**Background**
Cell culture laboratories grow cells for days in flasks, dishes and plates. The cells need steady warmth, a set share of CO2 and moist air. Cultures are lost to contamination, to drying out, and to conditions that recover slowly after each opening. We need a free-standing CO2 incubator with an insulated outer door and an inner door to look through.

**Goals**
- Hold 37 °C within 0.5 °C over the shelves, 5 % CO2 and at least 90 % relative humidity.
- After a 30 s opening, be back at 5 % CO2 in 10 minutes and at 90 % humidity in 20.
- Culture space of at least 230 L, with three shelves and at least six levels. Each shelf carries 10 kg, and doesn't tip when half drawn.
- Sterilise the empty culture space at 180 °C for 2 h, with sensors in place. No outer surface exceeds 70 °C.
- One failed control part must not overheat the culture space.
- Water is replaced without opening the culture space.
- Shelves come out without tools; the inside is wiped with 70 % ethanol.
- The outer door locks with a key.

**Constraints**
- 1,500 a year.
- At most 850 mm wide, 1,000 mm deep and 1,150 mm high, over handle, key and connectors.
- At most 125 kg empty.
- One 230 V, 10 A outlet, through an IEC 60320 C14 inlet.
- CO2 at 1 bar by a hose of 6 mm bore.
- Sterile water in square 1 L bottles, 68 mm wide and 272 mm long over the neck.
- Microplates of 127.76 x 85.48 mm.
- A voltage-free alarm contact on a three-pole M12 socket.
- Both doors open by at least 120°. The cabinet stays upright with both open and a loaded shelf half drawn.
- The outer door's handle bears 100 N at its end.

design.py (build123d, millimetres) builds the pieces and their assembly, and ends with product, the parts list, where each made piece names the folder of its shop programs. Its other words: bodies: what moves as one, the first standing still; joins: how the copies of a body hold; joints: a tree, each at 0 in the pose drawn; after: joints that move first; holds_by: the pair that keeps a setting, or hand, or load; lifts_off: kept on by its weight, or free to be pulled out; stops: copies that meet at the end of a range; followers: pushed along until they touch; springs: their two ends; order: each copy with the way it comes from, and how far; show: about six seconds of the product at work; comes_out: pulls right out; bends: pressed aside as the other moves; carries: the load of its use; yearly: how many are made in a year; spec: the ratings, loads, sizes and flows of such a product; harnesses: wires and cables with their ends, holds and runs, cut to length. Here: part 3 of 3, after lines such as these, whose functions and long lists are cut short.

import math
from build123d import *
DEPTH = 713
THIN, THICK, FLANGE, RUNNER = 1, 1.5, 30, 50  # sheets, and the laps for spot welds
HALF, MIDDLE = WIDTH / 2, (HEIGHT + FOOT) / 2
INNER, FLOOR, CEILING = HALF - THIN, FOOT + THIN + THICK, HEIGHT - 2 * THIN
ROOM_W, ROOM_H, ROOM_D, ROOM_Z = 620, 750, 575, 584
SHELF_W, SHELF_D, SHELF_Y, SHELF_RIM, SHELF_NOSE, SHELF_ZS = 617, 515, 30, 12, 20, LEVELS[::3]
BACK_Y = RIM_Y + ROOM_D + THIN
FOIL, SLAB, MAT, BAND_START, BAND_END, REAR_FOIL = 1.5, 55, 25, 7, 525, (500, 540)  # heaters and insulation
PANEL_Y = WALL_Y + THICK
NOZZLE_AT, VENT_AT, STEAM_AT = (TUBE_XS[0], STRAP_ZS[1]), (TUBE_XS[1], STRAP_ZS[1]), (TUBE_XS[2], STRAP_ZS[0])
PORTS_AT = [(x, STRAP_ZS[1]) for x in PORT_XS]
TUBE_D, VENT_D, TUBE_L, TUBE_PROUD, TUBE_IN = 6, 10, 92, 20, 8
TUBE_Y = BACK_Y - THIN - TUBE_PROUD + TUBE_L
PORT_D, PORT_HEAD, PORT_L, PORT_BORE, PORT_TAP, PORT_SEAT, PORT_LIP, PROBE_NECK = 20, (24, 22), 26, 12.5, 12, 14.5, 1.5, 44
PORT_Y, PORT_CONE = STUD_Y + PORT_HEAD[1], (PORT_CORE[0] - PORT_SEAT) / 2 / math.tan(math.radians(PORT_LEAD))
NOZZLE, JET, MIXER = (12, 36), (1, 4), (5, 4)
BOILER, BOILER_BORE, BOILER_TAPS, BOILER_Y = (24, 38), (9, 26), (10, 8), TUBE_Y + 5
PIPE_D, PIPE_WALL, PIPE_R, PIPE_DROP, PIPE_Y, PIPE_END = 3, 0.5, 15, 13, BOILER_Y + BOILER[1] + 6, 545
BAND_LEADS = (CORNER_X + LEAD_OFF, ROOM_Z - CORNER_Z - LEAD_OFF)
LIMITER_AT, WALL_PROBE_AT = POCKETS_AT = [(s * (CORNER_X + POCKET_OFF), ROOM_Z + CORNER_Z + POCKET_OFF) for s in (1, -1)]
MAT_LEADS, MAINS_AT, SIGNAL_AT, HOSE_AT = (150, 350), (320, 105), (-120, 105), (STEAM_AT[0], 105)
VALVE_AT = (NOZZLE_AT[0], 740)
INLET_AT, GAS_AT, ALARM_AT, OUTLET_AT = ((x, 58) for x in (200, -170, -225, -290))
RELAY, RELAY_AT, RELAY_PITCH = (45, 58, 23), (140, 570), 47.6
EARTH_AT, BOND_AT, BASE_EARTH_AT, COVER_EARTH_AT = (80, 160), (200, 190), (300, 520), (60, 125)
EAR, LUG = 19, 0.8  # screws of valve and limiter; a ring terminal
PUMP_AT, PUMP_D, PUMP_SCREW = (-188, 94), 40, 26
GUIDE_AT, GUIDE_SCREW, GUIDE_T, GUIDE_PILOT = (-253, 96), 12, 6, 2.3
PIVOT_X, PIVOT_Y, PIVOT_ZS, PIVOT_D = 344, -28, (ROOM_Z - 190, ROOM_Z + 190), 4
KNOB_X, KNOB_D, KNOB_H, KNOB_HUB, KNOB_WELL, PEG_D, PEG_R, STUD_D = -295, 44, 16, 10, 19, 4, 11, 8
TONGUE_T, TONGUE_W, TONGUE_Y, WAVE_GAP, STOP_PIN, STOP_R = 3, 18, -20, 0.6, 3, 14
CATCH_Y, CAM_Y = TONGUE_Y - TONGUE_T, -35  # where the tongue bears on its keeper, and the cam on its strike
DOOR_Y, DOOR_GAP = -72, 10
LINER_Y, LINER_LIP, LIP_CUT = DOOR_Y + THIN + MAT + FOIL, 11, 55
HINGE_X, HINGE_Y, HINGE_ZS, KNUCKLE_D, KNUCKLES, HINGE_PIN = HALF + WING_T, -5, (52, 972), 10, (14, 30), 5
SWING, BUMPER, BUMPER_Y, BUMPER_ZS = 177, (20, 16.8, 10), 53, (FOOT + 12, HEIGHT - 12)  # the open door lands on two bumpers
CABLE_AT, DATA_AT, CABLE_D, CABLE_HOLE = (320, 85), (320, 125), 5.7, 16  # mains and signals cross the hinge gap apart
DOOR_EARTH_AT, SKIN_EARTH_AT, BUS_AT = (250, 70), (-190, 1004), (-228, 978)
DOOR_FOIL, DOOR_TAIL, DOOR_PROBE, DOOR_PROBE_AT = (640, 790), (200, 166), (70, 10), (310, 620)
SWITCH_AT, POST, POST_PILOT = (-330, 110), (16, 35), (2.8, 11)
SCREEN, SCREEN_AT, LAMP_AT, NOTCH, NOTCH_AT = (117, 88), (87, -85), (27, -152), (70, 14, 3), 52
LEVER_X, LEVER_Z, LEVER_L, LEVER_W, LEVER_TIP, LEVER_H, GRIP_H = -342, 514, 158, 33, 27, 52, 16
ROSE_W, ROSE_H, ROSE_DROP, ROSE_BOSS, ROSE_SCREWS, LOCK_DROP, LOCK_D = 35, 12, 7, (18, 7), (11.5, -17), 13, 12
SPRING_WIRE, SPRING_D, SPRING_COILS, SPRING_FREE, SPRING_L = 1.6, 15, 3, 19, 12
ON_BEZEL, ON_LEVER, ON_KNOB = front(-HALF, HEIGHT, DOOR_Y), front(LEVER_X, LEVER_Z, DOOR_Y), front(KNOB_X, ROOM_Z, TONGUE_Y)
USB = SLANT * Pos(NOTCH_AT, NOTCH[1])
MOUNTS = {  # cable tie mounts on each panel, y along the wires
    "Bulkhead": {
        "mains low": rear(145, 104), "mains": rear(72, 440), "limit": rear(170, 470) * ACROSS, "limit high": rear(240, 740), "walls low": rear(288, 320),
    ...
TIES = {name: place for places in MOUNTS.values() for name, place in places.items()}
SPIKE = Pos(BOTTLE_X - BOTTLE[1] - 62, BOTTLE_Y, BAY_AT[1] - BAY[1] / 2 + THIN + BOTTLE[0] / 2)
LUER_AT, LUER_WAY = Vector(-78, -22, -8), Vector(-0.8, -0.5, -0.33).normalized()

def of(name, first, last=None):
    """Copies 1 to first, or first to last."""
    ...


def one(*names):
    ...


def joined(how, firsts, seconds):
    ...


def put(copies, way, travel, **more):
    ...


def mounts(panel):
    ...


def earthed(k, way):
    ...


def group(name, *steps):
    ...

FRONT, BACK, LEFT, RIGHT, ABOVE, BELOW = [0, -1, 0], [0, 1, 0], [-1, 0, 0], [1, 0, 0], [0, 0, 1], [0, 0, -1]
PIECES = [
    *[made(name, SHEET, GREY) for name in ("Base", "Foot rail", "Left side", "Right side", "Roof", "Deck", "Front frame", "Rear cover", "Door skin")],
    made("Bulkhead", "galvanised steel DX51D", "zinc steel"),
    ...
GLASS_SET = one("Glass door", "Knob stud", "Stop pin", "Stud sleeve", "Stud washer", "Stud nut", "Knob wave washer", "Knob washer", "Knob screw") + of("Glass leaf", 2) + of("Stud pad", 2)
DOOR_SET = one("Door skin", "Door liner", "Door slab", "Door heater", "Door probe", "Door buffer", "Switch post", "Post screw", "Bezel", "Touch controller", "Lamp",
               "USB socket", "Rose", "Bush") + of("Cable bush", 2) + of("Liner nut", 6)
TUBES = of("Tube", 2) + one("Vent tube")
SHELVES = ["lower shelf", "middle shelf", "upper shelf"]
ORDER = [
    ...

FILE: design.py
    group("liner", {"put": one("Door liner")}, put(of("Hinge nut", 5, 8), LEFT, 6), put(of("Liner nut", 3), ABOVE, 6), put(of("Liner nut", 4, 6), BELOW, 6),
          put(["Earth stud-5"] + one("Bush", "Door buffer", "Switch post"), BACK, 20), put(one("Door heater", "Door probe", "Post screw"), FRONT, 15), *earthed(5, FRONT),
          put(["Long seal-1"], LEFT, 13), put(["Long seal-2"], RIGHT, 13), put(["Short seal-1"], ABOVE, 13), put(["Short seal-2"], BELOW, 13)),
    group("handle", {"put": one("Spindle")}, put(one("Lever"), FRONT, 40), put(one("Lock", "Key"), FRONT, 50)),
    group("door", {"put": one("Door skin")}, put(one("USB socket", "Rose") + ["Earth stud-6"], FRONT, 15), put(["@display"], FRONT, 30),
          put(of("Skin screw", 5) + of("USB screw", 2), BACK, 15), *earthed(6, BACK), put(one("Door slab") + mounts("Door skin"), BACK, 70),
          put(["@liner"], BACK, 70), put(of("Cable bush", 2), BACK, 15),
          put(of("Liner screw", 3), BELOW, 15), put(of("Liner screw", 4, 6), ABOVE, 15), put(of("Door hinge", 2), RIGHT, 10),
          put(of("Hinge screw", 5, 8), RIGHT, 15), put(["@handle"], FRONT, 90),
          *[put(one(name), BACK, 15) for name in ("Lever spring", "Cam", "Cam washer", "Cam screw")]),
    group("cover", {"put": one("Rear cover")}, put(of("Cover nut", 3), RIGHT, 6), put(of("Cover nut", 4, 6), LEFT, 6),
          put(["Earth stud-4"] + of("Finger cup", 2), BACK, 20), *earthed(4, FRONT)),
    {"put": ["@door"], "path": [[0, 0, 21], [0, -100, 0]]},
    *earthed(1, BACK), *earthed(2, BACK), put(["@cover"], BACK, 40), put(of("Cover screw", 3), LEFT, 15), put(of("Cover screw", 4, 6), RIGHT, 15),
]


# Wires and hoses: lengths in mm between the ends and the ties

def end(on, by, at, out, **more):
    return {"on": on, "by": by, "at": list(at), "out": out, **more}


def socket(ref, **more):
    return {"board": "Control board-1", "ref": ref, **more}


def wall(at, y=PANEL_Y):
    return [at[0], y, at[1]]


def sleeved(*via):
    return {"via": list(via), "cover": "sleeve"}


def harness(name, after, ends, *runs, holds={}, late={}, **conductors):
    """late: the ties that are closed after another step."""
    ties = {key: {"tie": f"Tie mount-{k}", "at": list((p * Pos(0, 0, 8)).position), "along": list(p.y_axis.direction), "after": late.get(key, after)}
            for k, (key, p) in enumerate(TIES.items(), 1) if any(key in (run["via"] if "via" in run else run) for run in runs)}
    return {"name": name, "after": after, "ends": ends, "holds": {**ties, **holds}, "runs": list(runs), **conductors}


def heater(name, at, out, ref, net, amps, *way):
    return harness(name, CLOSED_UP, {"heater": end(f"{name}-1", "lead", at, out, pitch=3), "board": socket(ref)}, ["heater", *way, "board"],
                   wires=[[net, "heater.1", "board.1", f"{HOT_WIRE} brown", amps], ["N", "heater.2", "board.2", f"{HOT_WIRE} blue", amps]])


def strip(at, along, **more):
    return {"by": "strip", "at": at, "along": along, **more}


def cable(kind, d, first, second, nets, amps):
    return {"kind": kind, "d": d, "from": first, "to": second, "cores": [[net, str(k), str(k), colour, amps] for k, (net, colour) in enumerate(nets, 1)]}


def cabled(name, at, out, ref, nets, *way):
    """A unit that comes with its cable."""
    return harness(name, CLOSED_UP, {"unit": end(f"{name}-1", "lead", at, out), "board": socket(ref)}, ["unit", *way, "board"],
                   cables=[cable(f"{len(nets)}x0.14 cable", 4, "unit", "board", nets, 0.1)])


def bond(name, k, at, out, axis, level, leaves, *way):
    """An earth wire from stud k to the bulkhead's bonding stud."""
    ends = {"panel": end(f"Earth stud-{k}", "ring M4", at, out, row=axis),
            "bond": end("Earth stud-2", "ring M4", wall(BOND_AT, PANEL_Y + level * LUG), leaves, row=BACK, after=HUNG)}
    return harness(name, f"Earth stud-{k}", ends, ["panel", *way, "bond"], wires=[["PE", "panel.1", "bond.1", "1 mm2 green-yellow"]])


def hose(name, after, kind, d, first, second, *way):
    return harness(name, after, {"in": first, "out": second}, ["in", *way, "out"], cables=[{"kind": kind, "d": d, "from": "in", "to": "out"}])


HOT_WIRE, BUS = "0.75 mm2 silicone", [("+24V", "red"), ("GND", "black"), ("A", "yellow"), ("B", "white")]
DOOR_MAINS, DOOR_SENSE = [("H2", "brown"), ("N", "blue"), ("PE", "green-yellow")], [("T_DOOR", "green"), ("GND", "grey")]
CLOSED_UP, HUNG, PUMP_PORT = "Climate probe-1", "@door", Vector(PUMP_AT[0] - 25, -13, PUMP_AT[1])
HARNESSES = [
    harness("Mains", "Board screw-1",
            {"inlet": end("Mains inlet-1", "spade 6.3", wall(INLET_AT, DEPTH - 24), FRONT, row=RIGHT, pitch=9), "board": socket("J1"),
             "earth": end("Earth stud-1", "ring M4", wall(EARTH_AT), RIGHT, row=BACK)},
            ["inlet", 115, "mains low", 352, "mains", 80, "board"], ["mains low", 90, "earth"],
            wires=[["L", "inlet.1", "board.1", "1 mm2 brown", 6.4], ["N", "inlet.3", "board.2", "1 mm2 blue", 6.4], ["PE", "inlet.2", "earth.1", "1 mm2 green-yellow"]]),
    harness("Limiter", "Board screw-1", {"limiter": end("Limiter-1", "spade 6.3", wall(LIMITER_AT, PANEL_Y + 24), BACK, row=RIGHT, pitch=12), "board": socket("J2")},
            ["limiter", 245, "limit high", 310, "limit", 145, "board"], wires=[["L", "limiter.1", "board.1", "1 mm2 brown", 6.3], ["LL", "limiter.2", "board.2", "1 mm2 black", 6.3]]),
    harness("Wall heater", CLOSED_UP,
            {"heater": end("Wall heater-1", "lead", wall(BAND_LEADS, BAND_END), BACK, pitch=3), "board": socket("J3"),
             "relay": end("Heater relay-1", "ferrule", (RELAY_AT[0], PANEL_Y + 16, RELAY_AT[1] - RELAY[1] / 2), BELOW, row=RIGHT, pitch=26)},
            ["heater", 205, wall(BAND_LEADS), "walls low", 320, "walls", 80, "board"], ["walls", 170, "relay"],
            wires=[["LS", "board.1", "relay.1", f"{HOT_WIRE} black", 3.9], ["H4", "relay.2", "heater.1", f"{HOT_WIRE} brown", 3.9],
                   ["N", "heater.2", "board.2", f"{HOT_WIRE} blue", 3.9]]),
    harness("Relay input", "Board screw-1",
            {"relay": end("Heater relay-1", "ferrule", (RELAY_AT[0], PANEL_Y + 16, RELAY_AT[1] + RELAY[1] / 2), ABOVE, row=RIGHT, pitch=26), "board": socket("J13")},
            ["relay", 160, "board"], wires=[["+24V", "relay.1", "board.1", "AWG24 red", 0.01], ["RELAY", "relay.2", "board.2", "AWG24 black", 0.01]]),
    bond("Housing earth", 3, (*BASE_EARTH_AT, FLOOR), BACK, ABOVE, 1, RIGHT, 345, [305, 560, 55], wall(MAINS_AT), [300, 660, 170]),
    bond("Cover earth", 4, wall(COVER_EARTH_AT, DEPTH - THIN), LEFT, FRONT, 2, ABOVE, 380, [0, 690, 200], [110, 675, 270]),
    heater("Rear heater", wall(MAT_LEADS, BACK_Y + FOIL), BACK, "J4", "H1", 0.9, 225, wall(MAT_LEADS), "rear", 110),
    heater("Vaporiser heater", (STEAM_AT[0], TUBE_Y + 12, STEAM_AT[1] + 15.5), ABOVE, "J6", "H3", 0.7, 110, "steam", 120),
    *[cabled(name, (x, PORT_Y + PROBE_NECK + 22, z - 13), BELOW, ref, BUS, 125, tie, 150)
      for (x, z), (name, ref, tie) in zip(PORTS_AT, (("CO2 sensor", "J8", "CO2"), ("Climate probe", "J9", "climate")))],
    cabled("Wall probe", wall(WALL_PROBE_AT, PANEL_Y + 14), BACK, "J14", [("T_WALL", "red"), ("GND", "black"), ("T_SAFE", "yellow"), ("GND", "white")],
           160, "probe high", 250, "probe low", 150),
    cabled("Alarm socket", wall(ALARM_AT, DEPTH - 16), FRONT, "J15", [("ALARM_C", "brown"), ("ALARM_NC", "black"), ("ALARM_NO", "white")],
           175, "alarm low", 345, "alarm high", 200, [-150, 665, 620]),
    harness("Valve", "Board screw-1", {"valve": end("Gas valve-1", "lead", (VALVE_AT[0] + 11, PANEL_Y + 40, VALVE_AT[1]), RIGHT), "board": socket("J10")},
            ["valve", 170, "board"], wires=[["+24V", "valve.1", "board.1", "AWG24 red", 0.1], ["VALVE", "valve.2", "board.2", "AWG24 black", 0.1]]),
    harness("Pump and switch", "Pump cassette-1",
            {"pump": end("Pump drive-1", "solder", wall(PUMP_AT, 52), BACK, row=RIGHT, pitch=14), "board": socket("J11", after=CLOSED_UP),
             "switch": end("Door switch-1", "lead", wall(SWITCH_AT, 20), BACK)},
            ["switch", 245, "fork"], ["pump", 180, "fork"],
            sleeved("fork", 565, wall(SIGNAL_AT), "pump low", 340, "pump high"), ["pump high", 115, "board"], late={"pump low": CLOSED_UP, "pump high": CLOSED_UP},
            wires=[["DOOR", "switch.1", "board.1", "AWG24 silicone white"], ["GND", "switch.2", "board.2", "AWG24 silicone black"],
                   ["+24V", "pump.1", "board.4", "AWG24 red", 0.1], ["PUMP", "pump.2", "board.5", "AWG24 blue", 0.1]]),
    harness("Door mains", "Door heater-1",
            {"heater": end("Door heater-1", "spade 4.8", (DOOR_TAIL[0], LINER_Y - 6, DOOR_TAIL[1] - 8), BELOW, row=RIGHT, pitch=14),
             "door earth": end("Earth stud-5", "ring M4", wall(DOOR_EARTH_AT, LINER_Y), RIGHT, row=FRONT),
             "inner": strip(wall(CABLE_AT, LINER_Y - 8), BACK, body="door"), "outer": strip([215, PANEL_Y + 8, 145], LEFT),
             "earth": end("Earth stud-2", "ring M4", wall(BOND_AT), BELOW, row=BACK, after=HUNG), "board": socket("J5", after=HUNG)},
            sleeved("heater", 165, [260, -60, 100], "inner"), ["door earth", 90, [290, -56, 72], [312, -64, 82], "inner"],
            {"via": ["inner", 8, "bush", 645, wall(CABLE_AT, -20), wall(CABLE_AT, 0), wall(CABLE_AT, 90), [320, 260, 45], [230, 380, 30], "slack"], "cover": "braid"},
            ["slack", 490, [60, 420, 45], [110, 475, 60], [290, 580, 95], wall(MAINS_AT), "door low", 35, "outer"], ["outer", 80, "earth"], sleeved("outer", 430, "door"), ["door", 80, "board"],
            holds={"bush": {"by": "Cable bush-1", "at": wall(CABLE_AT, LINER_Y), "along": BACK, "after": "Cable bush-1"}},
            late=dict.fromkeys(("slack", "door low", "door"), HUNG),
            cables=[cable("3x0.75 silicone cable", CABLE_D, "inner", "outer", DOOR_MAINS, 0.9)],
            wires=[[net, a, b, f"{HOT_WIRE} {colour}", 0.9] for pins in (
                (("heater.1", "inner.1"), ("heater.2", "inner.2"), ("door earth.1", "inner.3")), (("outer.1", "board.1"), ("outer.2", "board.2"), ("outer.3", "earth.1")))
                for (net, colour), (a, b) in zip(DOOR_MAINS, pins)]),
    harness("Door signals", "Door slab-1",
            {"screen": end("Touch controller-1", "JST XH 4", wall(BUS_AT, DOOR_Y - 5), BACK, row=RIGHT),
             "probe": end("Door probe-1", "solder", (DOOR_PROBE_AT[0] + 32, LINER_Y - FOIL, DOOR_PROBE_AT[1]), FRONT, row=ABOVE, pitch=4),
             "door earth": end("Earth stud-5", "ring M4", wall(DOOR_EARTH_AT, LINER_Y - LUG), BELOW, row=FRONT),
             "skin earth": end("Earth stud-6", "ring M4", wall(SKIN_EARTH_AT, DOOR_Y + THIN), RIGHT, row=BACK),
             "inner": strip(wall(DATA_AT, LINER_Y - 8), BACK, body="door"), "board": socket("J7", after=HUNG)},
            sleeved("screen", 270, [-215, -56, 995], [-130, -58, 1006], "skin top"), ["skin earth", 190, "skin top"],
            sleeved("skin top", 470, [345, DOOR_Y + 9, 1000], "skin high", 355, "skin", 335, "skin low", 115, "inner"), ["probe", 120, "skin"],
            ["door earth", 310, [300, -58, 42], [352, -58, 70], "skin low"],
            {"via": ["inner", 8, "bush", 775, wall(DATA_AT, -20), wall(DATA_AT, 0), wall(DATA_AT, 100), [335, 380, 60], [230, 505, 35], "bus slack"], "cover": "braid"},
            ["bus slack", 420, [-90, 510, 50], wall(SIGNAL_AT), "bus low", 245, "bus high", 165, "board"],
            holds={"bush": {"by": "Cable bush-2", "at": wall(DATA_AT, LINER_Y), "along": BACK, "after": "Cable bush-2"}},
            late=dict.fromkeys(("bus slack", "bus low", "bus high"), HUNG),
            cables=[cable("6x0.14 screened silicone cable", CABLE_D, "inner", "board", BUS + DOOR_SENSE, 0.2)],
            wires=[["PE", "door earth.1", "skin earth.1", f"{HOT_WIRE} green-yellow"],
                   *[[net, f"screen.{k}", f"inner.{k}", f"AWG26 silicone {colour}", 0.2] for k, (net, colour) in enumerate(BUS, 1)],
                   *[[net, f"probe.{k}", f"inner.{k + len(BUS)}", f"AWG26 silicone {colour}"] for k, (net, colour) in enumerate(DOOR_SENSE, 1)]]),
    harness("Lamp", "Screen screw-1",
            {"lamp": end("Lamp-1", "solder", (ON_BEZEL * Pos(*LAMP_AT, 14.5)).position, BACK, row=RIGHT, pitch=2.5),
             "screen": end("Touch controller-1", "JST PH 2", (ON_BEZEL * Pos(80, -135.5, 10)).position, BELOW, row=RIGHT)},
            ["lamp", 70, "screen"], wires=[["LAMP", "lamp.1", "screen.1", "AWG28 green", 0.01], ["GND", "lamp.2", "screen.2", "AWG28 black", 0.01]]),
    harness("USB", "USB socket-1",
            {"usb": end("USB socket-1", "lead", (ON_BEZEL * USB * Pos(0, 21, 6)).position, [-1, 0, 1]),
             "screen": end("Touch controller-1", "JST PH 4", (ON_BEZEL * Pos(153.5, -55, 10)).position, RIGHT, row=ABOVE)},
            ["usb", 120, [-160, -82, 990], "screen"],
            wires=[[net, f"usb.{k}", f"screen.{k}", f"AWG28 {colour}", 0.2] for k, (net, colour) in enumerate(
                (("VBUS", "red"), ("D-", "white"), ("D+", "green"), ("GND", "black")), 1)]),
    hose("Gas supply", "Board screw-1", "blue PU hose", 6, end("Gas inlet-1", "fitting", wall(GAS_AT, DEPTH - 16), FRONT),
         end("Gas valve-1", "fitting", (VALVE_AT[0], PANEL_Y + 14, VALVE_AT[1] - 25), BELOW), 385, [GAS_AT[0], 645, 120], "gas", 320),
    hose("Gas dose", CLOSED_UP, "blue PU hose", 6, end("Gas valve-1", "fitting", (VALVE_AT[0], PANEL_Y + 14, VALVE_AT[1] + 25), ABOVE),
         end("Filter-1", "fitting", (NOZZLE_AT[0], TUBE_Y + 20, NOZZLE_AT[1] - 16), BELOW), 105),
    hose("Vent", CLOSED_UP, "white PA hose", VENT_D, end("Vent filter-1", "fitting", (VENT_AT[0], TUBE_Y + 20, VENT_AT[1] - 16), BELOW),
         end("Vent outlet-1", "fitting", wall(OUTLET_AT, DEPTH - 16), FRONT), 250, "vent high", 342, "vent low", 280, [OUTLET_AT[0], 645, 120]),
    hose("Water supply", "@water", "white silicone hose", 4, end("Spike set-1", "fitting", SPIKE.position + LUER_AT + LUER_WAY * 36, list(LUER_WAY)),
         end("Pump cassette-1", "fitting", PUMP_PORT - (0, 0, 7), LEFT), 200, [-205, -18, 54], [-258, -18, 72]),
    hose("Water dose", "Pump cassette-1", "white silicone hose", 4, end("Pump cassette-1", "fitting", PUMP_PORT + (0, 0, 2), LEFT),
         end("Hose union-1", "fitting", wall(HOSE_AT, PIPE_END - 19), FRONT, after="Hose union-1"), 470, wall(GUIDE_AT, 2), "water", 200),
]


# What a user does: the force in N, or the torque in N mm, along each move

def act(name, joint, to, grip, at, by, curve):
    return {"act": name, "joint": joint, "from": 0, "to": to, "grip": grip, "at": list(at), "hold": "Base-1", "by": by, "curve": curve, "source": "worked"}


ON_GRIP = (LEVER_X, DOOR_Y - LEVER_H + GRIP_H / 2, LEVER_Z - 110)
ACTS = [
    act("turn key", "key", 180, "Key-1", (LEVER_X, DOOR_Y - LEVER_H - 16, LEVER_Z - LOCK_DROP), ["the lock's tumblers"], [[0, 0], [5, 100], [175, 60], [180, 200]]),
    act("swing lever", "lever", 90, "Lever-1", ON_GRIP, [["Cam-1", "Strike-1"], "Lever spring-1", "springback of the door seal"],
        [[0, 0], [3, 7.5], [15, 7.5], [30, 3], [90, 3]]),
    act("door", "door", 120, "Lever-1", ON_GRIP, ["adhesion of the door seal", ["Door hinge-1", "Thrust washer-1"]], [[0, 0], [0.3, 20], [2, 2], [120, 2]]),
    act("turn knob", "knob", 90, "Knob-1", (KNOB_X, TONGUE_Y - TONGUE_T - KNOB_H / 2, ROOM_Z), [["Tongue-1", "Keeper-1"], "Knob wave washer-1", "springback of the gasket"],
        [[0, 0], [3, 540], [12, 540], [28, 320], [90, 320]]),
    act("swing glass door", "glass", 100, "Knob-1", (KNOB_X, TONGUE_Y - TONGUE_T - KNOB_H / 2, ROOM_Z), ["adhesion of the gasket", ["Glass leaf-1", "Glass bracket-1"]],
        [[0, 0], [0.3, 10], [2, 1], [100, 1]]),
    act("draw shelf", "middle shelf", 250, "Shelf-2", (0, SHELF_Y + THICK, SHELF_ZS[1] - SHELF_NOSE + 5), [["Shelf-2", "Chamber-1"]], [[0, 0], [1, 12], [5, 9], [250, 9]]),
    act("take out bottle", "bottle", 90, "Bottle-1", SPIKE.position + (14, -17, 0), ["friction of a litre of water on the bay's floor"],
        [[0, 0], [1, 4], [90, 3]]),
]

product = {
    "name": "CO2 cell culture incubator, 267 L",
    "yearly": 1500,
    "pieces": {name: piece for entry in PIECES for name, piece in entry.items()},
    "bodies": {
        "cabinet": one("Base"),
        "door": DOOR_SET + of("Door hinge", 2) + of("Hinge screw", 5, 8) + of("Hinge nut", 5, 8) + of("Liner screw", 6) + of("Long seal", 2)
        + of("Short seal", 2) + of("Screen screw", 4) + of("USB screw", 2) + of("Skin screw", 5) + mounts("Door skin")
        + of("Earth stud", 5, 6) + of("Toothed washer", 5, 6) + of("Earth nut", 5, 6),
        "lever": one("Lever", "Spindle", "Lock", "Lever spring", "Cam", "Cam washer", "Cam screw"),
        "key": one("Key"),
        "plunger": one("Switch plunger"),
        "glass": GLASS_SET + of("Hinge pad", 4) + of("Clamp plate", 2) + of("Clamp sleeve", 4) + of("Clamp screw", 4) + of("Clamp washer", 4) + of("Cap nut", 4),
        "knob": one("Knob", "Tongue"),
        "bottle": one("Bottle", "Spike set"),
        **{name: [copy] for name, copy in zip(SHELVES, of("Shelf", 3))},
    },

    "joins": [
        # spot welds on the laps
        *[[a, b, "weld"] for a in one("Left side", "Right side") for b in one("Base", "Roof", "Deck", "Front frame") + of("Foot rail", 2)],
        *joined("weld", one("Base", "Roof"), one("Front frame")), *joined("weld", of("Foot rail", 2), one("Base")),
        *joined("weld", of("Weld nut", 4), of("Foot rail", 2)),
        # TIG and stud welds
        *joined("weld", of("Rear strap", 2), one("Chamber")), *joined("weld", of("Weld stud", 4), of("Rear strap", 2)),
        *joined("weld", one("Tube", "Vent tube") + of("Sensor port", 2), ["Rear strap-2"]), ["Tube-2", "Rear strap-1", "weld"],
        *[["Chamber-1", copy, "weld"] for copy in of("Sensor port", 2) + TUBES],  # all round and gas-tight, from inside
        *joined("weld", of("Pocket", 2), one("Chamber")), ["Nozzle-1", "Tube-1", "weld"],
        *joined("crimp", one("Steam union", "Water elbow", "Hose union"), ["Tube-2", "Feed pipe-1", "Feed pipe-1"]),  # their nuts swage a ferrule on the tube
        *joined("glue", one("Wall heater", "Rear heater"), one("Chamber")), *joined("glue", one("Door heater", "Door probe"), one("Door liner")),
        *joined("glue", of("Rim pad", 10), one("Chamber")),  # neutral-cure silicone adhesive for 250 C, on primer
        ["Lamp-1", "Bezel-1", "glue"], *joined("glue", of("Bumper", 2), one("Right side")),
        ["Door slab-1", "Door skin-1", "glue"],  # spray adhesive, so that it doesn't sink in the door
        *[join for panel in MOUNTS for join in joined("glue", mounts(panel), one(panel))],
        *joined("press", of("Frame nut", 8) + of("Hinge nut", 4), one("Front frame")),
        *joined("press", of("Hinge nut", 5, 8) + of("Liner nut", 6), one("Door liner")), *joined("press", of("Cover nut", 6), one("Rear cover")),
        *joined("press", of("Earth stud", 6), one("Bulkhead", "Bulkhead", "Base", "Rear cover", "Door liner", "Door skin")),
        *joined("press", of("Standoff", 6), one("Bulkhead")), *joined("press", of("Hinge pin", 2), of("Case hinge", 2)), ["Stop pin-1", "Knob stud-1", "press"],
        # by hand: the filters have push-in collets, the cassette clips on its shaft, the spike pierces the bottle's septum
        *joined("press", one("Filter", "Vent filter"), one("Tube", "Vent tube")), ["Pump cassette-1", "Pump drive-1", "press"], ["Spike set-1", "Bottle-1", "press"],
        ["Lock-1", "Lever-1", "press"], ["Lever-1", "Spindle-1", "overmould"], ["Vaporiser heater-1", "Vaporiser-1", "clamp"],
        *joined("snap", of("Grommet", 5) + one("Mains inlet"), one("Bulkhead")), *joined("snap", of("Grommet", 6, 7) + one("Door switch"), one("Front frame")),
        *joined("snap", of("Cable bush", 2) + one("Door buffer"), one("Door liner")), *joined("snap", of("Finger cup", 2), one("Rear cover")),
        # each profile's own U grips the sheet's edge
        *joined("clamp", of("Long seal", 2) + of("Short seal", 2), one("Door liner")),
        ["Gasket-1", "Chamber-1", "clamp"],
    ],
    "joints": [
        {"name": "door", "type": "hinge", "on": "cabinet", "moves": "door", "at": [HINGE_X, HINGE_Y, MIDDLE], "axis": ABOVE, "range": [0, SWING],
         "after": {"lever": 90}, "lifts_off": True},
        {"name": "lever", "type": "hinge", "on": "door", "moves": "lever", "at": [LEVER_X, DOOR_Y, LEVER_Z], "axis": FRONT, "range": [0, 90],
         "holds_by": one("Lever spring", "Bush")},  # most of the friction is between lever and rose, which this spring presses together
        {"name": "key", "type": "hinge", "on": "lever", "moves": "key", "at": [LEVER_X, DOOR_Y, LEVER_Z - LOCK_DROP], "axis": BACK, "range": [0, 180]},
        {"name": "switch", "type": "slide", "on": "cabinet", "moves": "plunger", "at": wall(SWITCH_AT, 0), "axis": FRONT, "range": [0, 4],
         "after": {"lever": 90, "door": 120}},
        {"name": "glass", "type": "hinge", "on": "cabinet", "moves": "glass", "at": [PIVOT_X, PIVOT_Y, ROOM_Z], "axis": ABOVE, "range": [0, SWING + 4],
         "after": {"lever": 90, "door": SWING, "knob": 90}},
        {"name": "knob", "type": "hinge", "on": "glass", "moves": "knob", "at": [KNOB_X, TONGUE_Y, ROOM_Z], "axis": BACK, "range": [0, 90],
         "after": {"lever": 90, "door": 120}, "holds_by": one("Knob wave washer", "Knob")},
        {"name": "bottle", "type": "slide", "on": "cabinet", "moves": "bottle", "at": list(SPIKE.position), "axis": FRONT, "range": [0, 90],
         "after": {"lever": 90, "door": 120}, "comes_out": True},  # it lies loose in the bay, with no guide
        *[{"name": name, "type": "slide", "on": "cabinet", "moves": name, "at": [0, SHELF_Y, z], "axis": FRONT, "range": [0, 300], "comes_out": True,
           "after": {"lever": 90, "door": 120, "knob": 90, "glass": 100}} for name, z in zip(SHELVES, SHELF_ZS)],
    ],
    "stops": [*[{"joint": joint, "at": at, "between": one(*pair)} for joint, pair in (("lever", ("Lever", "Rose")), ("knob", ("Tongue", "Stop pin"))) for at in (0, 90)],
              {"joint": "door", "at": SWING, "between": one("Door skin", "Bumper")}],
    "springs": [{"copy": "Lever spring-1", "from": ["door", [LEVER_X, CAM_Y - SPRING_L, LEVER_Z]], "to": ["lever", [LEVER_X, CAM_Y, LEVER_Z]]}],
    "bends": [one("Gasket", "Glass door"), *[[seal, "Front frame-1"] for seal in of("Long seal", 2) + of("Short seal", 2)]],
    "followers": [{"joint": "switch", "between": one("Switch plunger", "Switch post"), "toward": 1}],
    "order": ORDER,
    "harnesses": HARNESSES,
    "show": [{"light": True, "seconds": 0.5}, {"move": {"lever": 90}, "seconds": 0.7}, {"move": {"door": 120}, "seconds": 1.5},
             {"move": {"knob": 90}, "seconds": 0.6}, {"move": {"glass": 100}, "seconds": 1.3}, {"move": {"middle shelf": 250}, "seconds": 1.2}],
    "carries": [{"on": [copy], "newtons": 100} for copy in of("Shelf", 3)],
    "spec": {
        "size": [748, None, 1020], "volts": 230, "watts": 1470, "ip": 20,
        "grams": 125000,  # the limit; as drawn it is 116 kg
        "hot": {"Wall heater-1": 190, "Rear heater-1": 190, "Vaporiser heater-1": 140, "Door heater-1": 150},
        "wetted": one("Chamber", "Gasket", "Glass door", "Nozzle", "Vaporiser", "Feed pipe") + of("Shelf", 3) + TUBES + of("Sensor port", 2) + of("O-ring", 2),
        "meets": ["water", "ethanol"], "range_c": [18, 180],
        "loads": [{"joint": "lever", "newtons": 100}],
        "flows": [{"of": "CO2", "bar": 1, "in": wall(NOZZLE_AT, TUBE_Y - 2), "out": wall(NOZZLE_AT, TUBE_Y - TUBE_L + TUBE_IN - NOZZLE[1] + 3), "bore": JET[0]},
                  {"of": "steam", "in": wall(STEAM_AT, BOILER_Y + BOILER[1]), "out": wall(STEAM_AT, TUBE_Y - TUBE_L + 3), "bore": PIPE_D - 2 * PIPE_WALL}],
        "acts": ACTS,
    },
}
